**Hand-over after the visit: two-component potting machine for LED drivers**

The customer equips and maintains potting lines for makers of LED drivers. They want a floor-standing gantry machine that meters, mixes and pours two-component glue, with its own work trolley. Volume is 60 a year. It should be a middle-priced machine. Their fitters service it on site with hand tools and want wear parts they can buy anywhere.

**Work**
- 68 open cases a trolley, in two rows of 34, lying loose with leads hanging. Each is 59 x 155 x 32 mm and takes 160 ml.
- One trolley poured within 35 minutes, and two between refills.
- Loading height 700 to 900 mm.

**Glue**
- 1:1 by volume now, other ratios later. Up to 3 Pa s when mixed.
- Both components carry filler that settles, and they must reach the case free of air.
- Glue line rated 16 bar.
- No solvent on site, and no drips between cases.

**Motion**
- Travel 2,200 mm along the trolley, 480 across and 100 upright.
- 300 mm/s level, 100 mm/s upright.
- 3 kg of tooling at the pouring point.
- The pouring point returns within 1 mm.
- Nothing may drop when power fails, and a stop must be in reach at both ends.

**Site**
- Floor space 3.4 x 1.5 m with the trolley in place. Nothing above 1.7 m.
- 600 kg at most with the trolley. It is rolled into position.
- 220 V single phase, 1.2 kW. Air at 0.5 to 0.7 MPa.
- Indoors, with dust and spilt resin.

The maker is an ordinary special-machine builder with welding, milling, sheet-metal work, turning, sawing and painting. Local suppliers offer castings, mouldings, extrusions, springs, gears, rubber parts, heat treatment and electronics.

The designer's answer:

**1. What one trolley asks for**

34 cases at 60 mm pitch make a row 2,040 mm long. Allowing 2 s for each move, 68 cases in 35 minutes leave 29 s a pour, or 5.5 ml/s. I size for 8 ml/s, which is 20 s a case. Two trolleys use 2 x 68 x 160 / 2 = 10.9 litres of each component.

**2. Reach over the trolley from one side**

A moving table under a fixed head needs twice the row, 4.1 m, and the floor allows 3.4. A bridge on two beams puts one beam where the trolley comes in. So one X beam lies on a cabinet and a Y arm reaches forward.

The price is a lever. At full reach the head hangs 670 mm from the beam's middle. With about 15 kg there (estimate), 750 mm from the rear rail, 147 N x 0.75 m / 0.16 m puts some 690 N on the front X rail, before the arm's own weight. A 20 mm guide block carries many times that.

**3. A straight beam on a welded frame**

The cabinet is tube 50 mm wide with 3 mm walls, welded and clad in sheet, which suits the mass limit. Welding distorts it, so the beam stands on 1 mm peel shims at its twelve bolts.

The X beam is 6063 extrusion, 2,660 mm long. Sixty a year need 160 m, which pays for a die. Only the rail seats and their shoulders are milled.

**4. Belts for the level axes, a screw for Z**

A 20 mm screw 2.4 m long whirls at about 450 rpm. At 10 mm lead, 300 mm/s needs 1,800 rpm. So X runs on a steel-cord belt. Y has one too: at 100 mm a turn its motor needs only 180 rpm and no reducer.

| Axis | Drive | Peak force at 90% of holding torque | Needed |
|---|---|---|---|
| X | 4.5 N m, 3:1, 24 teeth of 5 mm | 4.5 x 3 x 0.9 / 0.0191 = 636 N | 37 kg x 2 m/s² = 74 N, plus drag |
| Y | 8.5 N m direct, 20 teeth | 8.5 x 0.9 / 0.0159 = 481 N | 15 kg x 2 m/s² = 30 N, plus drag |
| Z | 1.2 N m, 10 mm lead | 2π x 1.2 x 0.9 / 0.010 = 679 N | 8 kg = 78 N |

I count on about half the peak in motion. The moving masses are estimates. A ball screw runs back under load, so the Z motor has a spring-applied brake.

The Y shaft has its own bearing on each side of the pulley. The motor plugs into it and gives only torque.

**5. A stiff, slim arm**

The arm is a 112 mm high extrusion with I of about 3.2 million mm⁴. It bends 147 x 546³ / (3 x 69,000 x 3.2 million) = 0.04 mm under the head. Joints and guides will add more. Dowels in a hole and a slot place the arm on its saddle, the cheeks on the X table and the Z base on its carriage, so these joints go back true after service.

**6. Filler up, air out**

Each component has a stainless tank of 20 litres with two paddles at 50 rpm, under vacuum. The gear motors give 8 and 12 N m, a reserve for settled filler. The vacuum also draws glue from a drum through a cock, so the lid stays shut. The tanks stand on the deck and feed the pumps below by gravity. Gravity can't work against a deep vacuum, so a cock on each lid vents the tank for pouring.

Between the pillars under each gear motor the coupling could catch fingers and sleeves. Two folded sheets close it, each held by two screws.

**7. Metering**

Piston pumps must stop to refill. Gear pumps run on, and one motor each makes the ratio a setting. Module 2, 18 teeth and 20 mm width give 2π x 2² x 18 x 20 = 9.05 ml a turn, so 4 ml/s from each pump needs 27 rpm.

At 16 bar the torque is 9.05e-6 x 1.6e6 / 2π = 2.3 N m before friction, against 10 N m rated through a 5:1 reducer.

End play is 0.015 mm on each side. The gears therefore run between case-hardened, ground plates, and the bronze sleeves end 0.3 mm below the plates' faces.

The front panels lift off without a tool, so a sheet hood with four screws closes each pump's coupling too.

**8. Mixing without solvent**

A driven mixer needs flushing. A throw-away static mixer doesn't. A fin on the valve's nose keeps the components apart until they are inside it.

Air at 0.5 MPa on a 24 mm piston gives 226 N to open the valve against a 121 N spring. The spring shuts it when air or power fails, and the closing needles draw a little glue back. A manifold feeds four needles over one case.

**9. Hoses that roll**

Hose of 10 mm bore keeps pressure down: 128 x 4.3 x 4e-6 / (π x 0.01⁴) = 0.7 bar for each Pa s. The whole line should take 3.4 (estimate), or 10 bar at 3 Pa s. The controls slow both pumps together above 12 bar and stop them at 14. Relief valves open at 16.

Plain PTFE hose is too stiff for compact cable chains, so I use braided hose with a convoluted outside and a smooth bore.

**10. Stopping**

Stop buttons sit on the left end panel and on the right-hand console. They open a safety relay that cuts the step signals and the current to valve and brake, and drops two contactors in series. The controls fill a column at the right, with a fan and a door 715 mm high.

**Making**

- Frame and trolley: sawn tube, MIG-welded and painted.
- Panels, covers, column: laser-cut, folded where an edge needs it. The column front is punched for its louvres.
- Beams and X cover: extruded, sawn and drilled, with the beams' rail seats milled.
- Tables, end plates and blocks of the axes: milled from 6061, which avoids tooling at this volume.
- Shafts: turned, with ground journals where bearings need them.
- Tanks: 304 sheet, rolled and TIG-welded.
- Pump plates, housings and gears: milled or hobbed, hardened and ground.
- Bought: guides, ball screw, belts, pulleys, motors, bearings, chains, hoses, fittings, controls, castors.

**Assembly and service**

1. Weld and paint the frame. Fit feet, castors and pumps.
2. Lay the deck, shim the beam straight, then fit rails, drive shaft, X table, motor and belts.
3. Join arm, saddle and gussets on the bench and set them on the carriage.
4. Fit the Y drive, Z module, valve and needles.
5. Lay the chains, then stand the tanks on their shelf.
6. Bolt on the column, run hoses and cables, and close the panels.

The front panels lift off magnets to reach the pumps. The mixer comes away with one threaded sleeve and a push-in fitting. Four screws open the valve's cylinder.

**Check against the brief**

- Cases: met. Needles cover x = 558 to 2,758 mm, and case middles lie at 720 to 2,700. Across, the needles' middle covers y = -520 to -40, and cases on the trolley need at most -482 to -138.
- Travel: missed in one corner. Beside the column, in the last 60 mm of X, the controls leave Y 480 - 100 = 380 mm. That still reaches every case. The buyer must be asked whether it will do; if not, the column must move right.
- Trolley in 35 minutes: 68 x 22 s = 25 minutes on paper, to be tested with glue.
- Two trolleys between refills: met, with 15.6 litres between the level sensors.
- Loading height: met, 781 mm.
- Ratio: 1:1 at equal speeds, others by a speed setting. Accuracy is to be tested.
- 3 Pa s: to be tested.
- 16 bar: hose rated 80 bar. Pumps, valve and mixer are to be pressure-tested.
- Filler, air and drips: to be tested. Glue standing in pumps and hoses isn't stirred, so its longest rest must be worked out.
- No solvent: to be tested. The mixer is thrown away, but the manifold, hoses and needles after it also hold mixed glue. They must be purged with one component, or changed, before it sets.
- Speeds and 3 kg of tooling: forces suffice on paper. Torque at speed is to be tested.
- Return within 1 mm: to be tested. One X pulse is 40 / 3,200 = 0.013 mm.
- Nothing drops when power fails: missed in part. The brake holds the slide through the Z belt, which is to be tested, but a torn belt would drop it. So a brake must sit on the ball screw itself; the room for it has to be worked out.
- Stops at both ends: met, 670 mm above the floor at the left and about 900 at the right.
- Floor space: 3.07 x 1.37 m with hanging leads, but without screens and gate. Whether these fit into 3.4 x 1.5 m is to be checked.
- Height: met as drawn, 1,471 mm at a stirrer motor. The screens must stay under 1.7 m too.
- Mass: about 520 kg with the trolley (estimate), which leaves 80 kg for screens and gate. To be weighed with them.
- Rolling into place: six castors carry about 75 kg each. Their rating is to be confirmed. On a raised spot the middle two may carry nearly everything, so each must be rated for 6 x 75 / 2 = 225 kg, plus half the weight of the screens.
- 1.2 kW: 2.4 A x 220 V + 480 + 120 = 1,128 W before supply losses. The supplies would have to be 600 / (1,200 - 528) = 89% efficient, which isn't shown. So the controls must keep the vacuum pump off while pouring, and the draw is to be measured.
- Air: 0.5 MPa opens the valve on paper, to be tested. Glue at 16 bar pushes the needles back with 39 N, which leaves 226 - 121 - 39 = 66 N for seal friction.
- Dust and spilt resin: to be tested. The column's fan needs a filter, which isn't in the model yet.
- Service with hand tools: to be tested. Valve seats and pump sleeves are pressed in, so spares must come fitted in their parts.
- Wear parts from anywhere: missed in part. Bearings, guides, belts, seals and mixers are standard, but valve seats, needles, guide bushes, pump gears and pump sleeves must come from us. Will the buyer accept a spare set with each machine and drawings for a local shop? If not, bought pumps and a bought valve must replace ours, at a higher price.
- Price: not costed.

**Weak spots to mend or watch**

- The steppers have no encoders, so a lost step goes unseen until the next homing. The controls must home before each trolley, or the motors need encoders.
- The Y chain bends the glue hoses to a radius of about 57 mm. They need 50, and the supplier must confirm that for rolling.
- Coarse filler will wear pumps with such small play. The buyer must name its grain size before release; if it is coarse, other pumps must replace these.
- The Y tension screw has no locknut. Only the idler's screw clamps the tensioner, so both need thread lock.
- The X cover and its end plates share one nominal line, so extrusion tolerance may make the cover tight. The plates must be milled lower and narrower by that tolerance.
- The valve's two round dowels leave little room for error in their spacing. One hole must become a slot.
- Needles lowered in the wrong place hit a case, so paths must be taught with care. They can also hit a hand, and the arm's rear end can trap one against the tanks. So screens and an interlocked gate for the trolley must close off the travel of head and arm, within the 0.13 m of floor depth that is left.
- At the right end of X, with Y back and Z low, the manifold passes the column's front by 2 mm. X can overrun by 10 and Y by 5 before their buffers. So in the last 60 mm of X the controls stop Y 100 mm short of its rear end; the last case of the rear row needs it 122 mm short. Homing starts with Z up and Y forward. On the column's front the manifold would pass the teach pendant by about 6 mm and could crush a hand on it, so the cradle hangs on the door, at the column's right side.

**An unguarded head and a slide on one belt**

The model below has no screens, no gate, no fan filter and no brake on the ball screw yet. These and the castors' rating hold up its release; the wear parts, the filler and the short corner of travel wait for the buyer's answer.

design.py (build123d, millimetres) builds the pieces and their assembly, and ends with product, the parts list, where each made piece names the folder of its shop programs. Part 1 of 6:

FILE: design.py
"""Three-axis cantilever gantry that meters, mixes and pours two-component glue, with its work trolley."""

import functools
import math

from build123d import *


def grid(us, vs):
    return [(u, v) for u in us for v in vs]


def pair(half, middle=0):
    return (middle - half, middle + half)


def row(first, pitch, count):
    return [first + k * pitch for k in range(count)]


def shifted(places, by):
    return [(u + by[0], v + by[1]) for u, v in places]


def polar(radius, angle):
    return (radius * math.cos(math.radians(angle)), radius * math.sin(math.radians(angle)))


# ---------------------------------------------------------------- Stock and standards
THIN, COVER_T, SKIN, PLATE, BRACKET, SHELF_T, HEAVY, PAD = 1.21, 1.52, 1.9, 3.04, 4.76, 6.35, 7.94, 12.7
G18, G14, G38, G12, G34 = 9.73, 13.16, 16.66, 20.96, 26.44  # pipe threads G1/8 to G3/4
PITCH = {3: 0.5, 4: 0.7, 5: 0.8, 6: 1, 8: 1.25, 10: 1.5, 12: 1.75, 16: 2, 20: 1.5, 36: 1.5,
         G18: 0.907, G14: 1.337, G38: 1.337, G12: 1.814, G34: 1.814}
CLEAR = {3: 3.4, 4: 4.5, 5: 5.5, 6: 6.6, 8: 9, 10: 11}
COUNTERBORE = {3: 6.5, 4: 8.2, 5: 9.5, 6: 11}
CLINCH_HOLE = {3: 4.2, 4: 5.4, 6: 8.7}  # self-clinching nuts, for threads in sheet
RIVET_HOLE = {5: 7.1}  # rivet nuts, for threads in tube
LEAD_IN = 0.5
SLIP = 0.04  # the play of a shaft that slides into a hub
DOWEL_SLOT_W, DOWEL_FLOAT = 5 + SLIP, 0.5  # the second ISO 2338 dowel of a pair may lie so far off its distance
TIGHT = 0.01  # M7 seat or ground m5 journal of a bearing that is pressed
GRIND, BORE_GRIND = 0.15, 0.1  # left on a face and in a bore that is ground
CIRCLIP_GROOVE = {10: 9.6, 15: 14.3}  # DIN 471, by shaft
KEYS = {12: (4, 2.5), 14: (5, 3), 15: (5, 3), 18: (6, 3.5)}  # DIN 6885, by shaft: width and height of the key, depth in the shaft
KEY_PRESS = 0.02  # a P9 seat is so much narrower than its key

# ---------------------------------------------------------------- Cabinet
CAB_L, CAB_BOTTOM, CAB_TOP = 2790, 90, 787
CAB_D = 650
TUBE, TOP_RAIL_H, TUBE_WALL, TUBE_R = 50, 40, 3, 5
DECK = CAB_TOP + PLATE
FLOOR = CAB_BOTTOM + TUBE + PLATE
POST_X = (25, 1060, 1730, 2765)
POST_Y = (TUBE / 2, CAB_D - TUBE / 2)
POST_H = CAB_TOP - TOP_RAIL_H - CAB_BOTTOM - TUBE
POST_Z = CAB_BOTTOM + TUBE + POST_H / 2
POST_HOLE, POST_HOLE_Z = 12, 240
TIE_L = CAB_D - 2 * TUBE
TIE_X = (*POST_X, 540, CAB_L / 2, 2250)
BEARER_X = (100, 560, 1030, 1760, 2230, 2690)
DECK_SCREW_Y = 570
BAYS = [((a + b) / 2, b - a - TUBE) for a, b in zip(POST_X, POST_X[1:])]  # middle, clear width
PANEL_GAP, PANEL_DEPTH = 2, 20
CATCH_Y, CATCH_IN, CATCH_Z = 23, 26, 220
PULL_W, PULL_H, PULL_IN, PULL_Z = 95, 38, 95, 658
FOOT_PLATES = ((128, 0), (1750, 0), (CAB_L - 128, 180))  # x, turn
FOOT_Y, FOOT_SPAN, CASTOR_H = 65, 58, 75
STOP_SIZE, STOP_SCREW_Z = 30, (260, 660)
DOCK_GAP, DOCKS_AT, DOCK_MAGNET_H = 2 * STOP_SIZE, grid((1000, 2500), [762]), 8  # two magnets draw the trolley square
ESTOP_AT = (300, 670)  # on the left end panel

# ---------------------------------------------------------------- Column
COLUMN = Pos(CAB_L, 0, CAB_BOTTOM)
COL_W, COL_H, COL_FLAT, COL_SLOPE = 208, 862, 43, 24
COL_SHOULDER = COL_H - (COL_W - COL_FLAT) * math.tan(math.radians(COL_SLOPE))
CONSOLE = Pos(COL_FLAT, 0, COL_H) * Rot(0, COL_SLOPE, 0)
SCREEN_AT, SCREEN_CUT = (90, 400), (138, 192)
BUTTONS_AT = ((125, 55), (125, 115), (125, 165))  # stop, start, reset
BUTTON_HOLE = 22.5  # 22 mm pilot devices
DOOR_Z, DOOR_SCREWS = (10, 725), grid((60, CAB_D / 2, CAB_D - 60), (28, 710))
COLUMN_SCREWS = grid((POST_Y[0] + POST_HOLE, POST_Y[1] - POST_HOLE), pair(POST_HOLE_Z, POST_Z - CAB_BOTTOM))
WINDOW_Y, WINDOW_Z, WINDOW_R = (190, 460), (68, 128), 10  # cable way into the cabinet
FAN_AT, FAN_HOLES = (88, 445), 52.5  # 120 mm fan
LOUVRE_L, LOUVRE_W, LOUVRE_H = 84, 14, 5
LOUVRES_AT = grid([COL_W / 2], row(148, 28, 5))
FRONT_HOLES = ((48, 62), (156, 62))
SOCKET_AT = (168, 490)
PENDANT_AT, CRADLE_SCREW_Z = (150, 600), (22, 62)  # on the door, out of the head's reach
GEAR_X, GEAR_Y, GEAR_Z = 16, (60, 590), (150, 690)  # back of the gear plate
GEAR_FACE = GEAR_X + SKIN
GEAR_SCREWS = grid((GEAR_Y[0] + 15, GEAR_Y[1] - 15), (GEAR_Z[0] + 15, GEAR_Z[1] - 15))
DRIVER_Y, DRIVER_Z, DRIVER_HOLES = row(125, 62, 5), 590, 70
DIN_Z, DIN_L, DIN_SCREW_Y = (225, 400), 470, pair(225, CAB_D / 2)
BOARD_AT, BOARD_SIZE = (500, 590), (160, 100)
BOARD_HOLES = grid(row(-75, 75, 3), pair(45))
STEP_PLUGS, BUS_PLUGS, SUPPLY_PLUG = grid(row(-58, 27, 5), [-35]), grid((-22, 14), [36]), (56, 36)
LIMIT_PLUGS, STOP_PLUG, VALVE_PLUG = grid([-70], row(30, -10, 6)), (34, 36), (36, 25)
ISOLATOR_AT, REGULATOR_AT, SOLENOID_AT = (150, 640), (95, 380), (95, 170)  # rear wall
GLANDS_AT = ((160, 60), (40, 95), (150, 230))  # mains, air, solenoid
EARTH_AT, COLUMN_EARTH, DOOR_EARTH, CABINET_EARTH = (110, 170), (110, 60), (560, 120), (2590, 540)  # the first is on the gear plate
TOWER_AT, TOWER_HOLES = (2712, 445), [polar(27, a) for a in (90, 210, 330)]

# ---------------------------------------------------------------- Linear guides: rail width and height, hole pitch, screw, counterbore depth;
# block width, length, top and underside, hole spacing across and along, thread depth. Hiwin HGH20CA, HGH15CA and MGN12H
GUIDE = {20: (17.5, 60, 5, 8.5, 44, 77.5, 30, 4.6, 32, 36, 7),
         15: (15, 60, 4, 5.3, 34, 61.4, 28, 4.3, 26, 26, 6),
         12: (8, 25, 3, 4.5, 27, 45.4, 13, 3, 20, 20, 4)}
RAIL = {20: (2400, 40), 15: (640, 11), 12: (225, 9)}  # length, holes
NEMA34, NEMA23 = grid(pair(34.8), pair(34.8)), grid(pair(23.57), pair(23.57))
HTD = {5: (0.57, 1.7), 3: (0.38, 1.2)}  # belt pitch: pitch line above the tips, thickness of the back
TOOTH_W, TOOTH_H = 3.2, 2.2  # groove for a tooth of an HTD 5M belt
# Past the end of a range the sensor trips, and the axis stops short of its buffer: at rated force X brakes in 5 mm, Y in 2 and Z in 0.1.
TRIP, X_OVERRUN, Y_OVERRUN, Z_OVERRUN = 1, 10, 5, 3
DATUM_H = {20: 3.5, 15: 3, 12: 2}  # shoulders that rails and blocks are pushed against
SENSOR_SCREW, STOP_BLOCK_L, STOP_BLOCK_SCREWS = 5, 32, grid((17, 26.5), [0])


def tip_radius(teeth, pitch):
    return teeth * pitch / (2 * math.pi) - HTD[pitch][0]


def beyond(travel, middle, by):
    """The two places that lie so far outside the ends of a carriage's travel."""
    return (middle + travel[0] - by, middle + travel[1] + by)


def rail_holes(size, middle):
    count, pitch = RAIL[size][1], GUIDE[size][1]
    return row(middle - (count - 1) * pitch / 2, pitch, count)


def block_holes(size, along, across):
    """Screw places (along, across) of four guide blocks."""
    return [(a + u, b + v) for a, b in grid(pair(along), pair(across)) for u, v in grid(pair(GUIDE[size][9] / 2), pair(GUIDE[size][8] / 2))]


# ---------------------------------------------------------------- X module, from the beam's centre line on the deck
BEAM_Y = 180
BEAM = Pos(0, BEAM_Y, DECK)
X_ENDS, END_T = (60, 2720), 10
SHIM_T = 1  # peeled to suit at each bolt, so that the beam stays straight on the welded frame
X_HALF, X_SEAT, X_LIP, X_EAVE, X_TOP = 110, 82, 97, 136, 168
X_ROOF = [(-X_HALF, X_EAVE), (-X_HALF, 147), (-82, X_TOP), (82, X_TOP), (X_HALF, 147), (X_HALF, X_EAVE)]
X_ROOF_T, X_RANGE = 2.5, (-1900, 300)
X_RAIL_Y, X_RAIL_MIDDLE, X_BLOCK = 80, 1435, 41
X_DATUM = X_RAIL_Y - 20 / 2
X_END_SCREWS = grid(pair(95), [8]) + grid(pair(62), [75.5])
X_COVER_SCREWS = grid((X_ENDS[0] - END_T / 2, X_ENDS[1] + END_T / 2), pair(50))
X_TABLE_Z = (X_SEAT + GUIDE[20][6], X_SEAT + GUIDE[20][6] + 16)
X_BELT_W, X_TEETH = 25, 24
X_PULLEY_R = tip_radius(X_TEETH, 5)
X_AXIS_Z = X_TABLE_Z[1] - X_PULLEY_R
X_DRIVE, X_IDLER = 2690, 108
PEDESTAL_T, PEDESTAL_H, IDLER_BLOCK_L = 20, 52, 165
PEDESTAL_IN = X_RAIL_Y - PEDESTAL_T / 2
DRIVE_SCREW, IDLER_SCREW_X = 23, (90, 140)
REDUCTION_Y, REDUCTION_CENTRES = 164, 146.5  # belt 500-5M
X_MOTOR_Z, X_MOTOR_PLATE = 55, (177, 189)
X_MOTOR = X_DRIVE - math.sqrt(REDUCTION_CENTRES ** 2 - (X_AXIS_Z - X_MOTOR_Z) ** 2)
X_MOTOR_FEET = 22
GUARD_X, GUARD_Y, GUARD_TOP = (2496, 2752), (151, 193), 164  # the carriage passes 25 from its wall
GUARD_SCREWS = grid((2625, 2738), [GUARD_Y[1] + 13]) + grid((2510, 2738), [GUARD_Y[0] - 16])
CARRIAGE_X, CARRIAGE_HALF = 2235, 70
FLAG_Y, FLAG_HALF, FLAG_SIZE, FLAG_SCREWS = 40, 50, 18, grid(pair(35), [0])
X_SENSORS = grid(beyond(X_RANGE, CARRIAGE_X, FLAG_HALF + TRIP), [FLAG_Y])
X_SENSOR_HOLES = shifted(X_SENSORS, (-35, 0))  # on the sensors' side of the belt
X_BUFFER_L, X_BUFFER_Z = 30, 123
X_STOP = BEAM * Pos(beyond(X_RANGE, CARRIAGE_X, CARRIAGE_HALF + X_OVERRUN + X_BUFFER_L)[1], -38, X_SEAT - 1)
CARRIAGE = BEAM * Pos(CARRIAGE_X, 0, 0)
CHEEK_Y, SADDLE_Z = (112, 124), (171, 185)
CHEEK_SCREW_X, CHEEK_DOWEL_X, SADDLE_SCREW_X = (-45, 0, 45), (-33, 12), (-57, -19, 19)
CLAMP_SCREWS = grid(pair(20), pair(20))

# ---------------------------------------------------------------- Y arm, from the middle of its back face
ARM_X, ARM_HALF = 2272, 56
ARM_Z = DECK + SADDLE_Z[1] + ARM_HALF
ARM = Pos(ARM_X, 0, ARM_Z)
Y_ENDS, Y_SEAT, Y_LIP, Y_BACK = (-595, 400), 34, 54, 8
Y_RANGE = (-320, 160)
Y_RAIL_Z, Y_RAIL_MIDDLE, Y_BLOCK = 35, -235, 44
Y_DATUM, Y_STOP_Z = Y_RAIL_Z - 15 / 2, 38
Y_TABLE_X = (Y_SEAT + GUIDE[15][6], Y_SEAT + GUIDE[15][6] + 10)
Y_COVER_X, Y_COVER_HALF, Y_COVER_SCREW = 74, 50, 30
Y_END_SCREWS = grid((8, 26), pair(51))
Y_DRIVE, Y_IDLER, Y_BELT_X, Y_BELT_W, Y_TEETH = 350, -570, 46, 15, 20  # belt 1940-5M
Y_PULLEY_R = tip_radius(Y_TEETH, 5)
Y_MOTOR_SHAFT, Y_END_BEARING, Y_KEY = 32, 56, (12, pair(7, Y_BELT_X + 1))
BRIDGE_FOOT, BRIDGE_FACE, BRIDGE_SCREWS, BRIDGE_DOWELS, BRIDGE_DOWEL_DEPTH = (21, 47), 66, grid((27, 41), pair(6)), grid([34], pair(16)), 7
Y_VOID, TENSIONER_Y = (Y_BACK, 25), (-20, 10)
Y_SENSOR_HOLES, Y_WIRE_HOLE, Y_BUFFER_L = (-445, 60), 160, 8
GUSSET_Y, GUSSET_T = pair(85, BEAM_Y - 15), 16
GUSSET_SCREW_Z, GUSSET_FOOT_X = pair(17), (-75, -25)
ARM_SCREW_X, ARM_SCREW_Y, ARM_DOWEL_Y = 16, row(BEAM_Y - 75, 50, 4), pair(50, BEAM_Y)
TRAY_X, TRAY_Y, TRAY_SCREWS = (-88, 26), (-505, 385), grid([ARM_SCREW_X], row(-480, 210, 5))
JAW_HALF, JAW_SCREW_X, JAW_SCREW, JAW_FOOT_Z = 12.8, 58.2, 7.5, 1

# ---------------------------------------------------------------- Z module, from the back of its base at the slide's middle
HEAD_X, HEAD_Y, HEAD_Z = 2357, -170, 1060
HEAD = Pos(HEAD_X, HEAD_Y, HEAD_Z)
Y_TABLE_BEHIND, Y_RIB_Z = 15, 59
Y_TABLE, Y_TABLE_HALF = ARM * Pos(0, HEAD_Y + Y_TABLE_BEHIND, 0), 75
Y_SENSORS, Y_STOPS = (beyond(Y_RANGE, Y_TABLE.position.Y, by) for by in (JAW_HALF + TRIP, Y_TABLE_HALF + Y_OVERRUN + Y_BUFFER_L))
Z_RANGE = (-24, 76)  # on the lower buffer the needles stay 4 over a case's floor and 14 over the trolley
Z_ENDS, Z_HALF, Z_WEB, Z_SEAT, Z_TOP_T = (-145, 135), 60, 7, 12, 18
Z_TOP = Z_ENDS[1] + Z_TOP_T
Z_RAIL_Y, Z_RAIL_MIDDLE, Z_BLOCK = 38, 17.5, 24
Z_BASE_SCREW_Y = pair(49)
Z_END_SCREWS = grid([6], (*pair(31), *pair(50)))
Z_SCREW_X, Z_MOTOR_X, Z_MOTOR_FACE, Z_BELT_Z = 29, -37, 147, 171.5  # belt 204-3M
Z_TABLE_HALF, Z_TABLE_FACE, Z_COVER_X, Z_COVER_SCREW = 48, 48, 51, 30
NUT_SCREWS = [polar(19, a) for a in (45, 135, 225, 315)]  # SFU1610 flange
RETAINER_SCREWS = grid(pair(14), pair(14))
Z_CHEEK_Y, Z_CHEEK_SCREW = 58, 18
Z_SENSORS, Z_SENSOR_X, Z_BUFFER_AT = beyond(Z_RANGE, 0, Z_TABLE_HALF + TRIP), 21, (34, -Z_RAIL_Y)
Z_STOPS, Z_BUFFER_STAND = beyond(Z_RANGE, 0, Z_TABLE_HALF + Z_OVERRUN), 40
HOOD_X, HOOD_Z, HOOD_SCREW_X = (-75, 54), (56, 181), (-52, -9, 34)
CHAIN_ARM_SCREWS = grid((-62, -22), [47])
TOOL_X, TOOL_Z = (73, 81), (-195, 204)
VALVE_BLOCK_Z, VALVE_BLOCK_SCREWS = (147, 216), grid(pair(15), [165])
NOZZLE_Y, NOZZLE_X, NOZZLE_Z, NOZZLE_PITCH = -30, 101, (-214, -198), 22
NOZZLE_CLAMP_Z = (-182, -158)

# ---------------------------------------------------------------- Valve, from its outlet
VALVE_X, VALVE_Z = 124, 183
VALVE = HEAD * Pos(VALVE_X, 0, VALVE_Z)
VALVE_HALF = (16, 30)
NOSE_T, VALVE_H, CYLINDER_TOP, CAP_TOP = 6, 45, 92, 100
NEEDLE_Y, SEAT_Z, PISTON_Z, PISTON_D, VALVE_STROKE = 5, 8.5, (74, 83), 24, 6
INLET_Z, AIR_Z, VALVE_EARTH = 26, 87, (-15, 60)
TIE_SCREWS, VALVE_DOWELS, VALVE_SCREWS, NOSE_SCREWS = grid(pair(11), pair(22)), grid([0], pair(22)), grid(pair(23), [13]), grid([0], pair(16.5))
MIXER_KINK, MIXER_L, MIXER_LEAN = -71, 212, 7
MANIFOLD = VALVE * Pos(0, 0, MIXER_KINK) * Rot(0, -MIXER_LEAN, 0) * Pos(0, 0, -MIXER_L)
MANIFOLD_H, MANIFOLD_HALF, OUTLET_X = 18, 30, (-21, -11, 11, 21)

# ---------------------------------------------------------------- Cable chains
LINK_PITCH, LINK_R, LINK_HALF, BACK_BEND = 40, 18, 34, 1.5  # self-supporting: a link bends back by no more than its play
CHAIN_END_SCREWS = grid([38], pair(18))
X_CHAIN_Y, X_LINKS, X_CHAIN_R, X_CHAIN_FIXED = 344, 41, 75, 1530
X_CHAIN_MOVING = (2164, ARM_Z + ARM_HALF + SKIN + PAD + LINK_R)
X_TROUGH, TROUGH_RISE = (200, X_CHAIN_FIXED + 55), 80
Y_CHAIN_X, Y_LINKS, Y_CHAIN_R, Y_CHAIN_FIXED = -44, 13, 59, -225
Y_CHAIN_MOVING = (HEAD_Y + 45, HEAD_Z + Z_ENDS[1] + PAD + LINK_R)
FEED_WINDOW = ((1600, 1690), pair(33, X_CHAIN_Y))
# The glue hoses roll with both chains. Their PTFE liner is convoluted outside and smooth inside, under a stainless braid (as Aflex Hyperline FX, DN10)
HOSE_D, HOSE_BORE, HOSE_FIXED_R, HOSE_MOVING_R = 13.5, 10, 25, 50
# From the valve each hose arches over the hood, and turns into the Y chain in a wide loop
HOSE_RISE = 1370
HOSE_ARCHES = (((2350, -15, 1380), (2300, 55, 1290)), ((2335, -185, 1350), (2335, -30, 1340), (2275, 35, 1290)))  # A, and B, which first leads clear of the valve

# ---------------------------------------------------------------- Tanks, from the shelf
TANK_X, TANK_Y, TANK_R = (1260, 1590), 590, 140
TANKS = [Pos(x, TANK_Y, DECK + SHELF_T) for x in TANK_X]
LEG_H, SHELL_H = 84, 338
FLANGE_R, GASKET_D, GASKET_CORD, GASKET_GROOVE = (134, 149), 280, 5, (6.6, 3.9)  # width and depth for an O-ring 280 x 5
LEGS_AT = [polar(115, a) for a in (90, 210, 330)]
OUTLET_AT, VACUUM_HOLES = (0, -70), ((85, -148), (-135, -148))
SHELF_SCREWS = grid((TANK_X[0] - 40, sum(TANK_X) / 2, TANK_X[1] + 40), [565])
SHELL_Z = (LEG_H + BRACKET, LEG_H + BRACKET + SHELL_H)
LID_TOP = SHELL_Z[1] + 2 * HEAVY
LIDS = [tank * Pos(0, 0, LID_TOP) * Rot(0, 0, turn) for tank, turn in zip(TANKS, (0, 180))]
LID_R, BAND_Z, LEVEL_Z, BOSS_HOLE = 154, 264, (125, 385), 22.3
CLAMP_R, CLAMP_Z, CLAMP_ANGLES = 161, 404, (45, 135, 225, 315)
GAUGE_AT, VACUUM_AT = (-100, 0), (105, 0)
LID_PORTS = grid([0], pair(108))  # sight glass and fill cock
CORD_ANGLES, CORD_CLIP_Z, CORD_R = (-122, -110), (340, 150), TANK_R + 6
GEARBOX_HOLES, GEARBOX_OFFSET, GEARBOX_BOSS, GEARBOX_SHAFT = [polar(52, a) for a in CLAMP_ANGLES], 18, 34, 38  # 5GU gearhead
LID_PILLAR_H, PILLARS_AT = 57, shifted(GEARBOX_HOLES, (0, GEARBOX_OFFSET))
STIRRER_GUARD_X, STIRRER_GUARD_SCREWS = GEARBOX_HOLES[0][0] + 6, grid(pair(GEARBOX_HOLES[0][1]), [28])  # the guard lies against two pillars
STIRRER_D, STIRRER_Z, PADDLE_Z, STIRRER_KEY, STIRRER_COUPLING_Z = 18, (-335, 23), (-310, -200), (15, (9, 21)), 28
STIRRER_BEARING_Z, HOUSING_THREAD, HOUSING_Z, HOUSING_FLATS = (-21, 5), 36, (-31, 5), 46
BONDED_SEAL_T, SPIGOT_D, SPIGOT_L = 2, 7, 3

# ---------------------------------------------------------------- Gear pumps, from the drive shaft at the front plate
PUMP_Y, PUMP_H, PILLAR_H, PUMP_COUPLING_Z = 325, 85, 60, -31
PUMPS = [Pos(x, PUMP_Y, FLOOR + PUMP_H) * Rot(-90, 0, 0) for x in TANK_X]
MODULE, TEETH, GEAR_W, PUMP_PLATE = 2, 18, 20, 25
CENTRES, GEAR_BORE = MODULE * TEETH, MODULE * (TEETH + 2)
TIP_PLAY, END_PLAY, JOURNAL_PLAY = 0.025, 0.015, 0.015  # on each side, between hardened and ground faces
JOURNAL, SLEEVE_D, SLEEVE_L = 12, 16, 15  # the journal, and the seat of its sleeve
SLEEVE_SUNK = 0.3  # a sleeve ends so far under its plate's face, so that the gears run on the ground plates alone
PUMP_OUTLINE = (pair(45), (-45, 75))
PUMP_BOLTS, PUMP_DOWELS, PUMP_PORTS = grid(pair(30), pair(34, CENTRES / 2)), grid(pair(35), [CENTRES / 2]), grid(pair(15), [CENTRES / 2])
PUMP_FEET = grid(pair(35), [-20])
PUMP_GUARD_SCREWS = grid((0, 60), [10])
VACUUM_PUMP_AT, VACUUM_PUMP_FEET, VACUUM_PORTS, TRAP_H = (2020, 500), grid(pair(80), pair(62)), grid(pair(75), [0]), 105

# ---------------------------------------------------------------- Trolley, from its middle on the floor
TROLLEY_L, TROLLEY_D, TROLLEY_TOP = 2100, 500, 780
TROLLEY = Pos(1690, -DOCK_GAP - TROLLEY_D / 2, 0)
STOP_X = TROLLEY.position.X + (TROLLEY_L + STOP_SIZE) / 2  # the stop bar meets the side of the right rear post
SMALL_TUBE, SMALL_WALL, SMALL_R, TOP_TUBE = 40, 2, 4, 60
TROLLEY_BOTTOM = CASTOR_H + HEAVY
TROLLEY_POST_X, TROLLEY_POST_Y = (TROLLEY_L - SMALL_TUBE) / 2, (TROLLEY_D - SMALL_TUBE) / 2
TROLLEY_CASTOR_AT = (132, 35)
HANDLE_D, HANDLE_R, HANDLE_OUT, HANDLE_Z = 22, 44, 88, 757
CASE_W, CASE_L, CASE_H, CASE_PITCH, CASES = 59, 155, 32, 60, 34

# ================================================================ Features
# Along an axis, a place is given by the other two coordinates in the order x, y, z.
AIM = {"+z": Rot(0, 0, 0), "-z": Rot(180, 0, 0), "+x": Rot(0, 90, 0), "-x": Rot(0, -90, 0), "+y": Rot(-90, 0, 0), "-y": Rot(90, 0, 0)}
CUT, MIDDLE = Mode.SUBTRACT, [(0, 0)]


def point(axis, level, at):
    place = list(at)
    place.insert("xyz".index(axis[-1]), level)
    return tuple(place)


def swapped(places):
    return [(v, u, *radius) for u, v, *radius in places]


def block(x, y, z, mode=Mode.ADD):
    with Locations(tuple(sum(span) / 2 for span in (x, y, z))):
        Box(*(abs(b - a) for a, b in (x, y, z)), mode=mode)


def rod(d, span, axis="z", at=MIDDLE, mode=Mode.ADD):
    with Locations(*[Pos(point(axis, sum(span) / 2, p)) * AIM["+" + axis] for p in at]):
        Cylinder(d / 2, abs(span[1] - span[0]), mode=mode)


def bore(d, span, axis="z", at=MIDDLE):
    rod(d, span, axis, at, CUT)


def tapped(size, face, depth, axis="z", at=MIDDLE):
    """A blind thread from face, with the tap drill running on under it."""
    drill = round(size - PITCH[size], 1)
    bore(size, (face, face + depth), axis, at)
    bore(drill, (face, face + depth + math.copysign(2.5 * PITCH[size], depth)), axis, at)


def drilled(d, face, depth, at):
    """A blind hole along z, with the drill's point."""
    bore(d, (face, face + depth), at=at)
    with Locations(*[Pos(*p, face + depth) * AIM["+z" if depth > 0 else "-z"] for p in at]):
        Cone(d / 2, 0, 0.3 * d, align=(Align.CENTER, Align.CENTER, Align.MIN), mode=CUT)


def counterbored(size, face, far, depth, axis="z", at=MIDDLE):
    bore(CLEAR[size], (face, far), axis, at)
    bore(COUNTERBORE[size], (face, face + math.copysign(depth, far - face)), axis, at)


def seat(d, face, depth, axis="z", at=MIDDLE):
    """A fitting bore with a lead-in at its mouth."""
    bore(d, (face, face + depth), axis, at)
    with Locations(*[Pos(point(axis, face, p)) * AIM[("+" if depth > 0 else "-") + axis] for p in at]):
        Cone(d / 2 + LEAD_IN, d / 2, LEAD_IN, align=(Align.CENTER, Align.CENTER, Align.MIN), mode=CUT)


def outline(corners):
    """A sketch through corners (u, v), or (u, v, radius) where they are rounded."""
    with BuildSketch() as sketch:
        with BuildLine():
            Polyline(*[c[:2] for c in corners], close=True)
        make_face()
        for u, v, radius in (c for c in corners if len(c) > 2 and c[2]):
            fillet(sketch.vertices().sort_by_distance((u, v, 0))[0], radius)
    return sketch.sketch


def oblong(u, v, radius=0):
    return [(u[0], v[0], radius), (u[1], v[0], radius), (u[1], v[1], radius), (u[0], v[1], radius)]


def hexagon(flats):
    return [polar(flats / math.sqrt(3), a) for a in range(0, 360, 60)]


def both_sides(half):
    """Corners on the +u side, followed by their mirror image."""
    return half + [(-c[0], *c[1:]) for c in reversed(half)]


def prism(section, span, axis="z", mode=Mode.ADD):
    low, high = sorted(span)
    plane = {"x": Plane.YZ.offset(low), "y": Plane.XZ.offset(-low), "z": Plane.XY.offset(low)}[axis]
    sketch = outline(section) if isinstance(section, list) else section
    extrude(plane * sketch, high - low, dir=point(axis, 1, (0, 0)), mode=mode)


def slot(width, a, b, span, axis="z"):
    with BuildSketch() as sketch:
        SlotCenterPoint(((a[0] + b[0]) / 2, (a[1] + b[1]) / 2), b, width)
    prism(sketch.sketch, span, axis, CUT)


def dowel_slot_ends(dowels):
    """Centres of the ends of the second dowel's slot, which points at the first."""
    return [tuple(b + (b - a) * share for a, b in zip(*dowels)) for share in pair(DOWEL_FLOAT / math.dist(*dowels))]


def hole_and_slot(face, depth, axis, dowels):
    """For two dowels: the first places the piece in a reamed hole, the second squares it in a slot. Both have a lead-in."""
    seat(5, face, depth, axis, dowels[:1])
    slot(DOWEL_SLOT_W, *dowel_slot_ends(dowels), (face, face + depth), axis)
    chamfer(edges(Select.LAST).filter_by_position(getattr(Axis, axis.upper()), *pair(LEAD_IN, face)), LEAD_IN)


def key_top(shaft):
    width, sunk = KEYS[shaft]
    return shaft / 2 - sunk + width


def key(shaft, span, mode=Mode.ADD):
    """A round-ended key on the +x side of a shaft along z or, cut, its seat."""
    width, sunk = KEYS[shaft]
    with BuildSketch() as sketch, Locations((0, sum(span) / 2)):
        SlotOverall(span[1] - span[0], width - KEY_PRESS if mode == CUT else width, 90)
    prism(sketch.sketch, (shaft / 2 - sunk, key_top(shaft)), "x", mode)


def hub_keyway(shaft, span):
    block((0, key_top(shaft) + 0.3), pair(KEYS[shaft][0] / 2 + 0.01), span, CUT)


def turned(profile, at=Pos(), mode=Mode.ADD):
    """Revolves corners (radius, z) about the z axis of at."""
    revolve(at * (Plane.XZ * outline(profile)), Axis.Z.located(at), mode=mode)


def folded(line, t, radius=None):
    """Section of a bent sheet: line is one of its faces, and the metal lies on the line's left."""
    radius = radius or t
    ways = [math.atan2(b[1] - a[1], b[0] - a[0]) for a, b in zip(line, line[1:])]
    near, far = [], []
    for (u, v), before, after in zip(line, ways[:1] + ways, ways + ways[-1:]):
        turn = (after - before + math.pi) % math.tau - math.pi
        reach, way = t / math.cos(turn / 2), before + turn / 2
        radii = (0, 0) if not turn else (radius + t, radius) if turn > 0 else (radius, radius + t)
        near.append((u, v, radii[0]))
        far.append((u - reach * math.sin(way), v + reach * math.cos(way), radii[1]))
    return near + far[::-1]


def bent_rod(d, corners, radius, mode=Mode.ADD):
    with BuildLine(mode=Mode.PRIVATE) as path:
        FilletPolyline(*corners, radius=radius)
    with BuildSketch(Plane(corners[0], z_dir=Vector(corners[1]) - Vector(corners[0])), mode=Mode.PRIVATE) as section:
        Circle(d / 2)
    sweep(section.sketch, path.wire(), mode=mode)


def make_turned(profile):
    with BuildPart() as part:
        turned(profile)
    return part.part


def make_ring(inside, outside, length, edge=0.3):
    a, b = inside / 2, outside / 2
    return make_turned([(a, 0), (b - edge, 0), (b, edge), (b, length - edge), (b - edge, length), (a, length)])


# ================================================================ Standard parts
CAP_HEAD = {3: (5.5, 2.5), 4: (7, 3), 5: (8.5, 4), 6: (10, 5), 8: (13, 6), 10: (16, 8)}  # head, key
BUTTON_HEAD = {3: (5.7, 2), 4: (7.6, 2.5), 5: (9.5, 3), 6: (10.5, 4)}
BEARINGS = {"608": (8, 22, 7), "6000": (10, 26, 8), "6002": (15, 32, 9), "6805": (25, 37, 7), "6902": (15, 28, 7)}


def make_screw(standard, size, length):
    r, tip = size / 2, min(0.12 * size, 0.6)
    shank = [(0, -length), (r - tip, -length), (r, tip - length), (r, 0)]
    if standard == "ISO4762":
        (d, key), top = CAP_HEAD[size], size
        head = [(d / 2, 0), (d / 2, 0.9 * top), (0.45 * d, top)]
    elif standard == "ISO7380":
        (d, key), top = BUTTON_HEAD[size], 0.55 * size
        head = [(d / 2, 0), (d / 2, 0.15 * top), (0.42 * d, 0.5 * top), (0.22 * d, top)]
    else:
        key, top, head = r, 0, []
    with BuildPart() as screw:
        turned(shank + head + [(0, top)])
        prism(hexagon(key), (top - 0.4 * size, top), mode=CUT)
    return screw.part


def make_nut(size, flats, height):
    with BuildPart() as nut:
        prism(hexagon(flats), (0, height))
        bore(size, (0, height))
    return nut.part


def make_clinch_nut(size):
    body, height = {3: (6.3, 1.5), 4: (7.9, 2), 6: (11, 4)}[size]
    return make_turned([(size / 2, -0.9), (CLINCH_HOLE[size] / 2, -0.9), (CLINCH_HOLE[size] / 2, 0), (body / 2, 0), (body / 2, height), (size / 2, height)])


RIVET_NUT_L = 11


def make_rivet_nut(size):
    """Flush with z = 0. Its small head and the bulge behind the wall are left off."""
    return make_turned(oblong((size / 2, RIVET_HOLE[size] / 2), (-RIVET_NUT_L, 0)))


def make_dowel(d, length):
    return make_ring(0, d, length, 0.6)


def make_circlip(shaft):
    r = shaft / 2
    with BuildPart() as clip:
        rod(1.3 * shaft, (0, 1))
        block((r - 1, r + 3.1), pair(3.5), (0, 1))
        bore(CIRCLIP_GROOVE[shaft], (0, 1))
        block((0, r + 4), pair(0.4), (0, 1), CUT)
        bore(1.5, (0, 1), at=grid([r + 1.5], pair(2)))
    return clip.part


COUPLING_D, COUPLING_L, COUPLING_HUB, COUPLING_SCREW = 38, 40, 15, 12.5


def make_oldham_coupling(lower, upper):
    """Two keyed hubs and the disc that slides between them, as one piece."""
    half = COUPLING_L / 2
    with BuildPart() as coupling:
        turned(oblong((10.5, COUPLING_D / 2 - 0.5), pair(half - COUPLING_HUB)))
        for shaft, side in ((lower, -1), (upper, 1)):
            hub = (side * (half - COUPLING_HUB), side * half)
            rod(COUPLING_D, hub)
            seat(shaft + 0.02, hub[1], -side * COUPLING_HUB)
            hub_keyway(shaft, hub)
        bore(5, (0, COUPLING_D), "x", grid([0], pair(COUPLING_SCREW)))
    return coupling.part


def make_key(shaft, span):
    with BuildPart() as part:
        key(shaft, span)
    return part.part


def make_standoff(size, flats, length):
    """Male and female, its stud toward -z."""
    with BuildPart() as standoff:
        prism(hexagon(flats), (0, length))
        rod(size, (-8, 0))
        bore(size, (length - 10, length))
    return standoff.part


def make_bearing_ring(number, inner):
    inside, outside, width = BEARINGS[number]
    race = inside + 0.32 * (outside - inside)
    with BuildPart() as ring:
        rod(race if inner else outside, (0, width))
        bore(inside if inner else race + 0.1, (0, width))
    return ring.part


def rail_section(size, play=0):
    w, h, groove = size / 2 + play, GUIDE[size][0] + play, size / 10
    waist = GUIDE[size][0] * 0.65
    return both_sides([(w, 0), (w, waist - groove), (w - groove, waist), (w, waist + groove), (w, h)])


def make_rail(size):
    height, _, screw, sunk = GUIDE[size][:4]
    with BuildPart() as rail:
        prism(rail_section(size), pair(RAIL[size][0] / 2), "x")
        counterbored(screw, height, 0, sunk, at=grid(rail_holes(size, 0), [0]))
    return rail.part


def make_guide_block(size):
    _, _, screw, _, width, length, top, under, across, along, depth = GUIDE[size]
    with BuildPart() as guide:
        block(pair(0.35 * length), pair(width / 2), (under, top))
        block(pair(length / 2), pair(width / 2 - 0.5), (under, top - 0.8))  # ball returns and wipers
        prism(rail_section(size, 0.04), pair(length), "x", CUT)
        bore(screw, (top - depth, top), at=grid(pair(along / 2), pair(across / 2)))
    return guide.part


def make_stepper_case(frame, length, brake=0, reducer=0):
    """Shaft along +z from the flange; the lead leaves on the +y side near the back."""
    half, back = frame / 2, -length - reducer
    holes, pilot, shaft = (NEMA34, 73, 14) if frame == 86 else (NEMA23, 38.1, 8)
    notch = holes[-1][0] - 7
    with BuildPart() as case:
        prism(oblong(pair(half), pair(half), 5), (-10, 0))
        prism(both_sides([(notch, -half), (notch, -notch, 4), (half, -notch), (half, notch), (notch, notch, 4), (notch, half)]), (back, -10))
        rod(pilot, (0, 1.6))
        if brake:
            rod(frame - 3, (back - brake, back))
        block(pair(9), (half, half + 6), (back + 4, back + 20))  # keyed socket
        bore(6.6 if frame == 86 else 4, (-10, 0), at=holes)
        bore(shaft + 0.1, (-15, 2))
        bore(half + 1, (back + 12, -12))
    return case.part


def make_stepper_rotor(frame, length, reach):
    shaft = 14 if frame == 86 else 8
    with BuildPart() as rotor:
        rod(frame / 2, (12.1 - length, -12.1))
        rod(shaft, (-13, reach))
        if shaft in KEYS:
            key(shaft, (4, reach - 3))
        else:
            block((shaft / 2 - 1, shaft), pair(shaft), (4, reach), CUT)
    return rotor.part


def tooth_grooves(teeth, pitch, span):
    r = tip_radius(teeth, pitch) - 0.12 * pitch
    bore(0.62 * pitch, span, at=[polar(r, 360 * (k + 0.5) / teeth) for k in range(teeth)])


def make_pulley(teeth, pitch, belt, shaft, hub, hub_l, screw, screw_z):
    """HTD pulley about the belt's middle plane, its hub toward -z; the set screw on +x bears on the key, or on a flat."""
    r, half = tip_radius(teeth, pitch), belt / 2 + 0.5
    with BuildPart() as pulley:
        rod(2 * r, pair(half))
        tooth_grooves(teeth, pitch, pair(half))
        rod(2 * r + pitch, (half, half + 1))
        rod(2 * r + pitch, (-half - 1, -half))
        rod(hub, (-half - 1 - hub_l, -half))
        bore(shaft + SLIP, pair(half + hub_l + 1))
        bore(screw, (0, hub), "x", [(0, screw_z)])
        if shaft in KEYS:
            hub_keyway(shaft, pair(half + hub_l + 1))
    return pulley.part


def make_belt(first, second, centres, width, pitch):
    """The back of a timing belt round tip radii first (at the origin) and second; its teeth are left off."""
    lean = 90 - math.degrees(math.asin((first - second) / centres))
    with BuildPart() as belt:
        with BuildSketch():
            for grow, mode in ((HTD[pitch][1], Mode.ADD), (0, CUT)):
                (ax, ay), (bx, by) = polar(first + grow, lean), polar(second + grow, lean)
                with BuildLine():
                    ThreePointArc((ax, ay), (-first - grow, 0), (ax, -ay))
                    Line((ax, -ay), (centres + bx, -by))
                    ThreePointArc((centres + bx, -by), (centres + second + grow, 0), (centres + bx, by))
                    Line((centres + bx, by), (ax, ay))
                make_face(mode=mode)
        extrude(amount=width / 2, both=True)
    return belt.part


def make_buffer(length):
    return make_turned([(0, -7), (3, -7), (3, 0), (10, 0), (10, length, 2), (0, length)])


def make_limit_sensor():
    """Flat inductive sensor; its lead leaves the -y end."""
    with BuildPart() as sensor:
        prism(oblong(pair(9), pair(15), 2), (0, 10))
        counterbored(3, 10, 0, 4, at=grid(pair(SENSOR_SCREW), [0]))
    return sensor.part


def make_nipple(size, flats, hose, way, length, reach):
    """Hose tail under a union nut, with its thread toward -z."""
    with BuildPart() as nipple:
        rod(size, (-reach, 0))
        prism(hexagon(flats), (0, length / 3))
        rod(hose, (0, length / 2))
        rod(hose + 2, (length / 2, length))
        bore(way, (-reach, length))
    return nipple.part


def make_elbow(size, flats, hose, way, rise, out, reach=8):
    """Swivel elbow: thread toward -z, hose end toward +x."""
    with BuildPart() as elbow:
        rod(size, (-reach, 0))
        prism(hexagon(flats), (0, flats / 3))
        rod(hose + 2, (0, rise + hose / 2 + 1))
        rod(hose, (0, out), "x", [(0, rise)])
        bore(way, (-reach, rise + way / 2 + 0.3))
        bore(way - 0.2, (0, out), "x", [(0, rise)])
    return elbow.part


# ================================================================ Cabinet
def box_tube(w, h, wall, radius, span, axis):
    prism(oblong(pair(w / 2), pair(h / 2), radius), span, axis)
    prism(oblong(pair(w / 2 - wall), pair(h / 2 - wall), radius - wall), span, axis, CUT)


def make_frame_rail():
    with BuildPart() as rail:
        box_tube(TUBE, TUBE, TUBE_WALL, TUBE_R, pair(CAB_L / 2), "x")
    return rail.part


def make_top_rail():
    with BuildPart() as rail:
        box_tube(TUBE, TOP_RAIL_H, TUBE_WALL, TUBE_R, pair(CAB_L / 2), "x")
    return rail.part


def make_frame_tie():
    with BuildPart() as tie:
        box_tube(TUBE, TUBE, TUBE_WALL, TUBE_R, pair(TIE_L / 2), "y")
        bore(4.5, (-TUBE / 2, 0))  # vent
    return tie.part


def make_frame_post():
    with BuildPart() as post:
        box_tube(TUBE, TUBE, TUBE_WALL, TUBE_R, pair(POST_H / 2), "z")
        holes = grid(pair(POST_HOLE), pair(POST_HOLE_Z))  # for panels and column
        bore(RIVET_HOLE[5], (0, TUBE / 2), "y", holes)
        bore(RIVET_HOLE[5], (-TUBE / 2, 0), "x", holes)
    return post.part


def make_stop_post():
    with BuildPart() as post:
        box_tube(TUBE, TUBE, TUBE_WALL, TUBE_R, pair(POST_H / 2), "z")
        bore(RIVET_HOLE[5], (0, TUBE / 2), "x", grid([POST_HOLE], pair(POST_HOLE_Z)))
        bore(RIVET_HOLE[5], (-TUBE / 2, 0), "y", [(STOP_X - POST_X[-1], z - POST_Z) for z in STOP_SCREW_Z])
    return post.part


def make_bearer():
    """Channel 80 x 40 x 5 under the deck, its back on z = 0."""
    with BuildPart() as bearer:
        prism(both_sides([(40, 0), (40, 40), (35, 40), (35, 5)]), pair(TIE_L / 2), "x")
        bore(CLEAR[10], (0, 5), at=grid(pair(X_RAIL_Y, BEAM_Y - CAB_D / 2), [0]))
        bore(5, (0, 5), at=[(DECK_SCREW_Y - CAB_D / 2, 0)])
        bore(11, (0, 5), at=swapped(shifted(MIDDLE + TOWER_HOLES[:2], (TOWER_AT[0] - BEARER_X[-1], TOWER_AT[1] - CAB_D / 2))))  # for the tower's lead and screws
    return bearer.part

FLOOR_SCREWS = [p for x in TANK_X for p in shifted(PUMP_FEET, (x, PUMP_Y))] + shifted(VACUUM_PUMP_FEET, VACUUM_PUMP_AT)


def make_floor_pan():
    with BuildPart() as pan:
        block((0, CAB_L), (TUBE + 1, CAB_D - TUBE - 1), (0, PLATE))
        bore(CLINCH_HOLE[6], (0, PLATE), at=FLOOR_SCREWS)
        bore(CLEAR[4], (0, PLATE), at=[CABINET_EARTH])
    return pan.part


def make_foot_plate():
    with BuildPart() as plate:
        prism(oblong(pair(90), pair(50), 6), (0, HEAVY))
        bore(16, (0, HEAVY), at=[(-FOOT_SPAN, 0)])
        bore(12, (0, HEAVY), at=[(FOOT_SPAN, 0)])
    return plate.part


def make_catch_strip():
    with BuildPart() as strip:
        block((0, 40), (0, SHELF_T), pair(CATCH_Z + 40))
        bore(5, (0, SHELF_T), "y", grid([CATCH_IN], pair(CATCH_Z)))
    return strip.part


def make_magnetic_catch():
    return make_turned([(0, -6), (2.5, -6), (2.5, 0), (10, 0), (10, CATCH_Y - THIN), (0, CATCH_Y - THIN)])


def make_foot():
    return make_turned([(0, 0), (36, 0), (36, 12, 3), (14, 24), (8, 26), (8, 115), (0, 115)])


def make_castor_fork(pedal):
    """Swivel fork under z = 0; the wheel trails toward -x."""
    with BuildPart() as fork:
        rod(12, (0, 14))
        rod(52, (-12, 0))
        prism([(24, -12), (-36, -12), (-36, -56, 6), (-16, -56, 6)], pair(17), "y")
        block((-40, 30), pair(14), (-60, -15), CUT)
        rod(8, pair(20), "y", [(-25, 28 - CASTOR_H)])
        if pedal:
            prism([(-30, -12), (-52, -12), (-70, -26), (-68, -29), (-51, -15), (-30, -15)], pair(17), "y")
    return fork.part


def make_castor_wheel():
    return make_turned([(4.05, -13), (28, -13, 5), (28, 13, 5), (4.05, 13)])


def tank_holes(span):
    """Holes that deck and shelf share."""
    for x in TANK_X:
        bore(CLEAR[8], span, at=shifted(LEGS_AT[1:], (x, TANK_Y)))
        bore(38, span, at=shifted([OUTLET_AT], (x, TANK_Y)))


DECK_CABLE_HOLES = [(x - 60, 440) for x in TANK_X] + [(X_MOTOR - 100, BEAM_Y + X_MOTOR_PLATE[1] + 68)]
GROMMET_HOLE, GROMMETS_AT = 32, DECK_CABLE_HOLES + [(x + u, TANK_Y + v) for x, (u, v) in zip(TANK_X, VACUUM_HOLES)]
TROUGH_SCREWS = grid(row(X_TROUGH[0] + 12, 450, 3), pair(LINK_HALF + 6, X_CHAIN_Y))
X_CHAIN_SCREWS = shifted(CHAIN_END_SCREWS, (X_CHAIN_FIXED, X_CHAIN_Y))
SMALL_DECK_SCREWS = shifted(TOWER_HOLES, TOWER_AT) + shifted(GUARD_SCREWS, (0, BEAM_Y)) + TROUGH_SCREWS + X_CHAIN_SCREWS


def make_deck():
    through = (0, PLATE)
    with BuildPart() as deck:
        prism(oblong((0, CAB_L), (0, CAB_D), 2), through)
        bore(CLEAR[10], through, at=grid(BEARER_X, pair(X_RAIL_Y, BEAM_Y)))
        bore(CLEAR[5], through, at=grid(BEARER_X, [DECK_SCREW_Y]))
        for x, y in grid(pair(X_MOTOR_FEET, X_MOTOR), [BEAM_Y + sum(X_MOTOR_PLATE) / 2]):
            slot(CLEAR[6], (x - 4, y), (x + 4, y), through)  # sets the reduction belt
        tank_holes(through)
        bore(GROMMET_HOLE, through, at=GROMMETS_AT)
        bore(22, through, at=[TOWER_AT] + shifted(X_SENSOR_HOLES, (0, BEAM_Y)))
        prism(oblong(*FEED_WINDOW, WINDOW_R), through, mode=CUT)
        bore(CLINCH_HOLE[6], through, at=SHELF_SCREWS)
        bore(CLINCH_HOLE[4], through, at=SMALL_DECK_SCREWS)
        bore(CLEAR[4], through, at=[CABINET_EARTH])
    return deck.part


def make_grommet(hole, t, blind=False):
    """Snaps into sheet of thickness t with a tapered barb."""
    r = hole / 2
    way, edge, lip = (0, 0, r + 2) if blind else (r - 4, 1, r + 3)
    return make_turned([(way, -2, edge), (r, -2), (r + 1, 0), (r, 0), (r, t), (lip, t), (lip, t + 2), (way, t + 2, edge)])


def make_edge_trim(u, v, t, axis):
    """Lines a window in sheet of thickness t."""
    def window(more):
        return oblong((u[0] - more, u[1] + more), (v[0] - more, v[1] + more), WINDOW_R + more)

    with BuildPart() as trim:
        for span, more in (((-1.5, 0), 4), ((0, t), 0), ((t, t + 1.5), 4)):
            prism(window(more), span, axis)
        prism(window(-1.5), (-2, t + 2), axis, CUT)
    return trim.part


def front_panel(bay):
    """Lift-off tray with its face on y = 0 and its lower edge on z = 0."""
    half, height, corner = bay / 2 - PANEL_GAP, POST_H - PANEL_GAP, 4
    with BuildPart() as panel:
        prism(folded([(-half, PANEL_DEPTH), (-half, 0), (half, 0), (half, PANEL_DEPTH)], THIN), (corner, height - corner))
        prism(folded([(PANEL_DEPTH, height), (0, height), (0, 0), (PANEL_DEPTH, 0)], THIN), pair(half - corner), "x")
        for x in pair(bay / 2 - PULL_IN):
            block(pair(PULL_W / 2 - 4, x), (0, THIN), pair(PULL_H / 2 - 4, PULL_Z - CAB_BOTTOM - TUBE), CUT)
    return panel.part


def make_wide_front_panel():
    return front_panel(BAYS[0][1])


def make_middle_front_panel():
    return front_panel(BAYS[1][1])


def make_recessed_pull():
    w, h = PULL_W / 2 - 4.2, PULL_H / 2 - 4.2
    with BuildPart() as pull:
        prism(oblong(pair(PULL_W / 2), pair(PULL_H / 2), 3), (-2, 0), "y")
        block(pair(w), (0, 18), pair(h))
        prism(both_sides([(w + 0.7, THIN + 0.1), (w, 7)]), pair(6))  # barbs
        block(pair(w - 1.5), (-2, 16.5), pair(h - 1.5), CUT)
        block(pair(w), (-2, 0), (h - 9, h))  # finger lip
    return pull.part


def make_card_holder():
    with BuildPart() as holder:
        block(pair(138), (-4, 0), pair(95))
        block(pair(132), (-4, -2.5), (-89, 89), CUT)
    return holder.part


def make_stuck_plate(width, height, t):
    with BuildPart() as plate:
        prism(oblong(pair(width / 2), pair(height / 2), 6), (-t, 0), "y")
    return plate.part


def rear_panel(bay):
    half = (bay + TUBE) / 2
    with BuildPart() as panel:
        prism(oblong(pair(half - 1), pair(POST_H / 2 + 20), 3), (0, THIN), "y")
        bore(CLEAR[5], (0, THIN), "y", grid(pair(half - POST_HOLE), pair(POST_HOLE_Z)))
    return panel.part


def make_wide_rear_panel():
    return rear_panel(BAYS[0][1])


def make_middle_rear_panel():
    return rear_panel(BAYS[1][1])


def make_end_panel():
    with BuildPart() as panel:
        prism(oblong((0, CAB_D), (0, CAB_TOP - CAB_BOTTOM), 3), (-THIN, 0), "x")
        bore(CLEAR[5], (-THIN, 0), "x", COLUMN_SCREWS)
        bore(BUTTON_HOLE, (-THIN, 0), "x", shifted([ESTOP_AT], (0, -CAB_BOTTOM)))
    return panel.part


def stop_section():
    """30 x 30 profile with a T-slot in each face."""
    h = STOP_SIZE / 2
    side = [(h, 1.5 - h), (h, -4.5), (h - 2.2, -4.5), (h - 2.2, -7.5), (h - 4.5, -7.5), (h - 8.5, -4.3),
            (h - 8.5, 4.3), (h - 4.5, 7.5), (h - 2.2, 7.5), (h - 2.2, 4.5), (h, 4.5), (h, h - 1.5)]
    return [(u * c - v * s, u * s + v * c) for c, s in ((1, 0), (0, 1), (-1, 0), (0, -1)) for u, v in side]


STOP_TOP, STOP_SPACER_L, STOP_BAR_L = 735, 632, 540  # the trolley's handle passes over them


def trolley_stop(length):
    holes = [(0, z - STOP_TOP) for z in STOP_SCREW_Z]
    with BuildPart() as stop:
        prism(stop_section(), (-length, 0))
        bore(CLEAR[5], pair(STOP_SIZE / 2), "y", holes)
    return stop.part


def make_stop_spacer():
    return trolley_stop(STOP_SPACER_L)


def make_stop_bar():
    return trolley_stop(STOP_BAR_L)


def make_dock_boss():
    length = DOCK_GAP - DOCK_MAGNET_H
    with BuildPart() as boss:
        rod(20, (0, length))
        chamfer(boss.edges().filter_by(GeomType.CIRCLE), LEAD_IN)
        tapped(6, length, -12)
    return boss.part


def make_dock_magnet():
    return make_turned([(0, -10), (3, -10), (3, 0), (12.5, 0), (12.5, DOCK_MAGNET_H), (0, DOCK_MAGNET_H)])


# ================================================================ Column
COLUMN_OUTLINE = [(0, 0, 3.8), (COL_W, 0, 3.8), (COL_W, COL_SHOULDER, 3.8), (COL_FLAT, COL_H, 3.8), (0, COL_H)]
COLUMN_INSIDE = (SKIN, CAB_D - SKIN)
FAN_SCREWS = shifted(grid(pair(FAN_HOLES), pair(FAN_HOLES)), FAN_AT)
CRADLE_SCREWS = [(PENDANT_AT[0], PENDANT_AT[1] + z) for z in CRADLE_SCREW_Z]
FAN_HOLE, FRONT_HOLE, SOCKET_HOLE = 110, 22, 16.2


def louvre(x, z, drop, mode):
    """Hood that opens downward; drop moves the shape into the sheet, to give its underside."""
    l, w, h = LOUVRE_L / 2, LOUVRE_W / 2, LOUVRE_H
    root = Plane.XZ.offset(-drop) * outline(oblong(pair(l, x), pair(w, z)))
    crest = Plane.XZ.offset(0.99 * h - drop) * outline(oblong(pair(l - 0.99 * h, x), (z - w, z - 0.98 * w)))
    loft([root, crest], ruled=True, mode=mode)


def make_column_front():
    with BuildPart() as wall:
        prism(COLUMN_OUTLINE, (0, SKIN), "y")
        bore(FAN_HOLE, (0, SKIN), "y", [FAN_AT])
        bore(CLEAR[4], (0, SKIN), "y", FAN_SCREWS)
        bore(FRONT_HOLE, (0, SKIN), "y", FRONT_HOLES)
        bore(SOCKET_HOLE, (0, SKIN), "y", [SOCKET_AT])
        for x, z in LOUVRES_AT:
            louvre(x, z, 0, Mode.ADD)
            louvre(x, z, SKIN, CUT)
    return wall.part


REGULATOR_SCREWS, SOLENOID_SCREWS = shifted(grid(pair(17), [48]), REGULATOR_AT), shifted(grid(pair(12), [0]), SOLENOID_AT)


def make_column_rear():
    with BuildPart() as wall:
        prism(COLUMN_OUTLINE, (0, SKIN), "y")
        bore(SOCKET_HOLE, (0, SKIN), "y", GLANDS_AT)
        bore(BUTTON_HOLE, (0, SKIN), "y", [ISOLATOR_AT])
        bore(CLINCH_HOLE[4], (0, SKIN), "y", REGULATOR_SCREWS + SOLENOID_SCREWS)
        bore(CLEAR[4], (0, SKIN), "y", [COLUMN_EARTH])
    return wall.part


def make_column_body():
    with BuildPart() as body:
        prism(folded([(0, COL_H - SKIN), (0, 0), (COL_W, 0), (COL_W, 42)], SKIN), COLUMN_INSIDE, "y")
        bore(CLEAR[5], (0, SKIN), "x", COLUMN_SCREWS)
        prism(oblong(WINDOW_Y, WINDOW_Z, WINDOW_R), (0, SKIN), "x", CUT)
        bore(CLINCH_HOLE[4], (COL_W - SKIN, COL_W), "x", DOOR_SCREWS[::2])
    return body.part
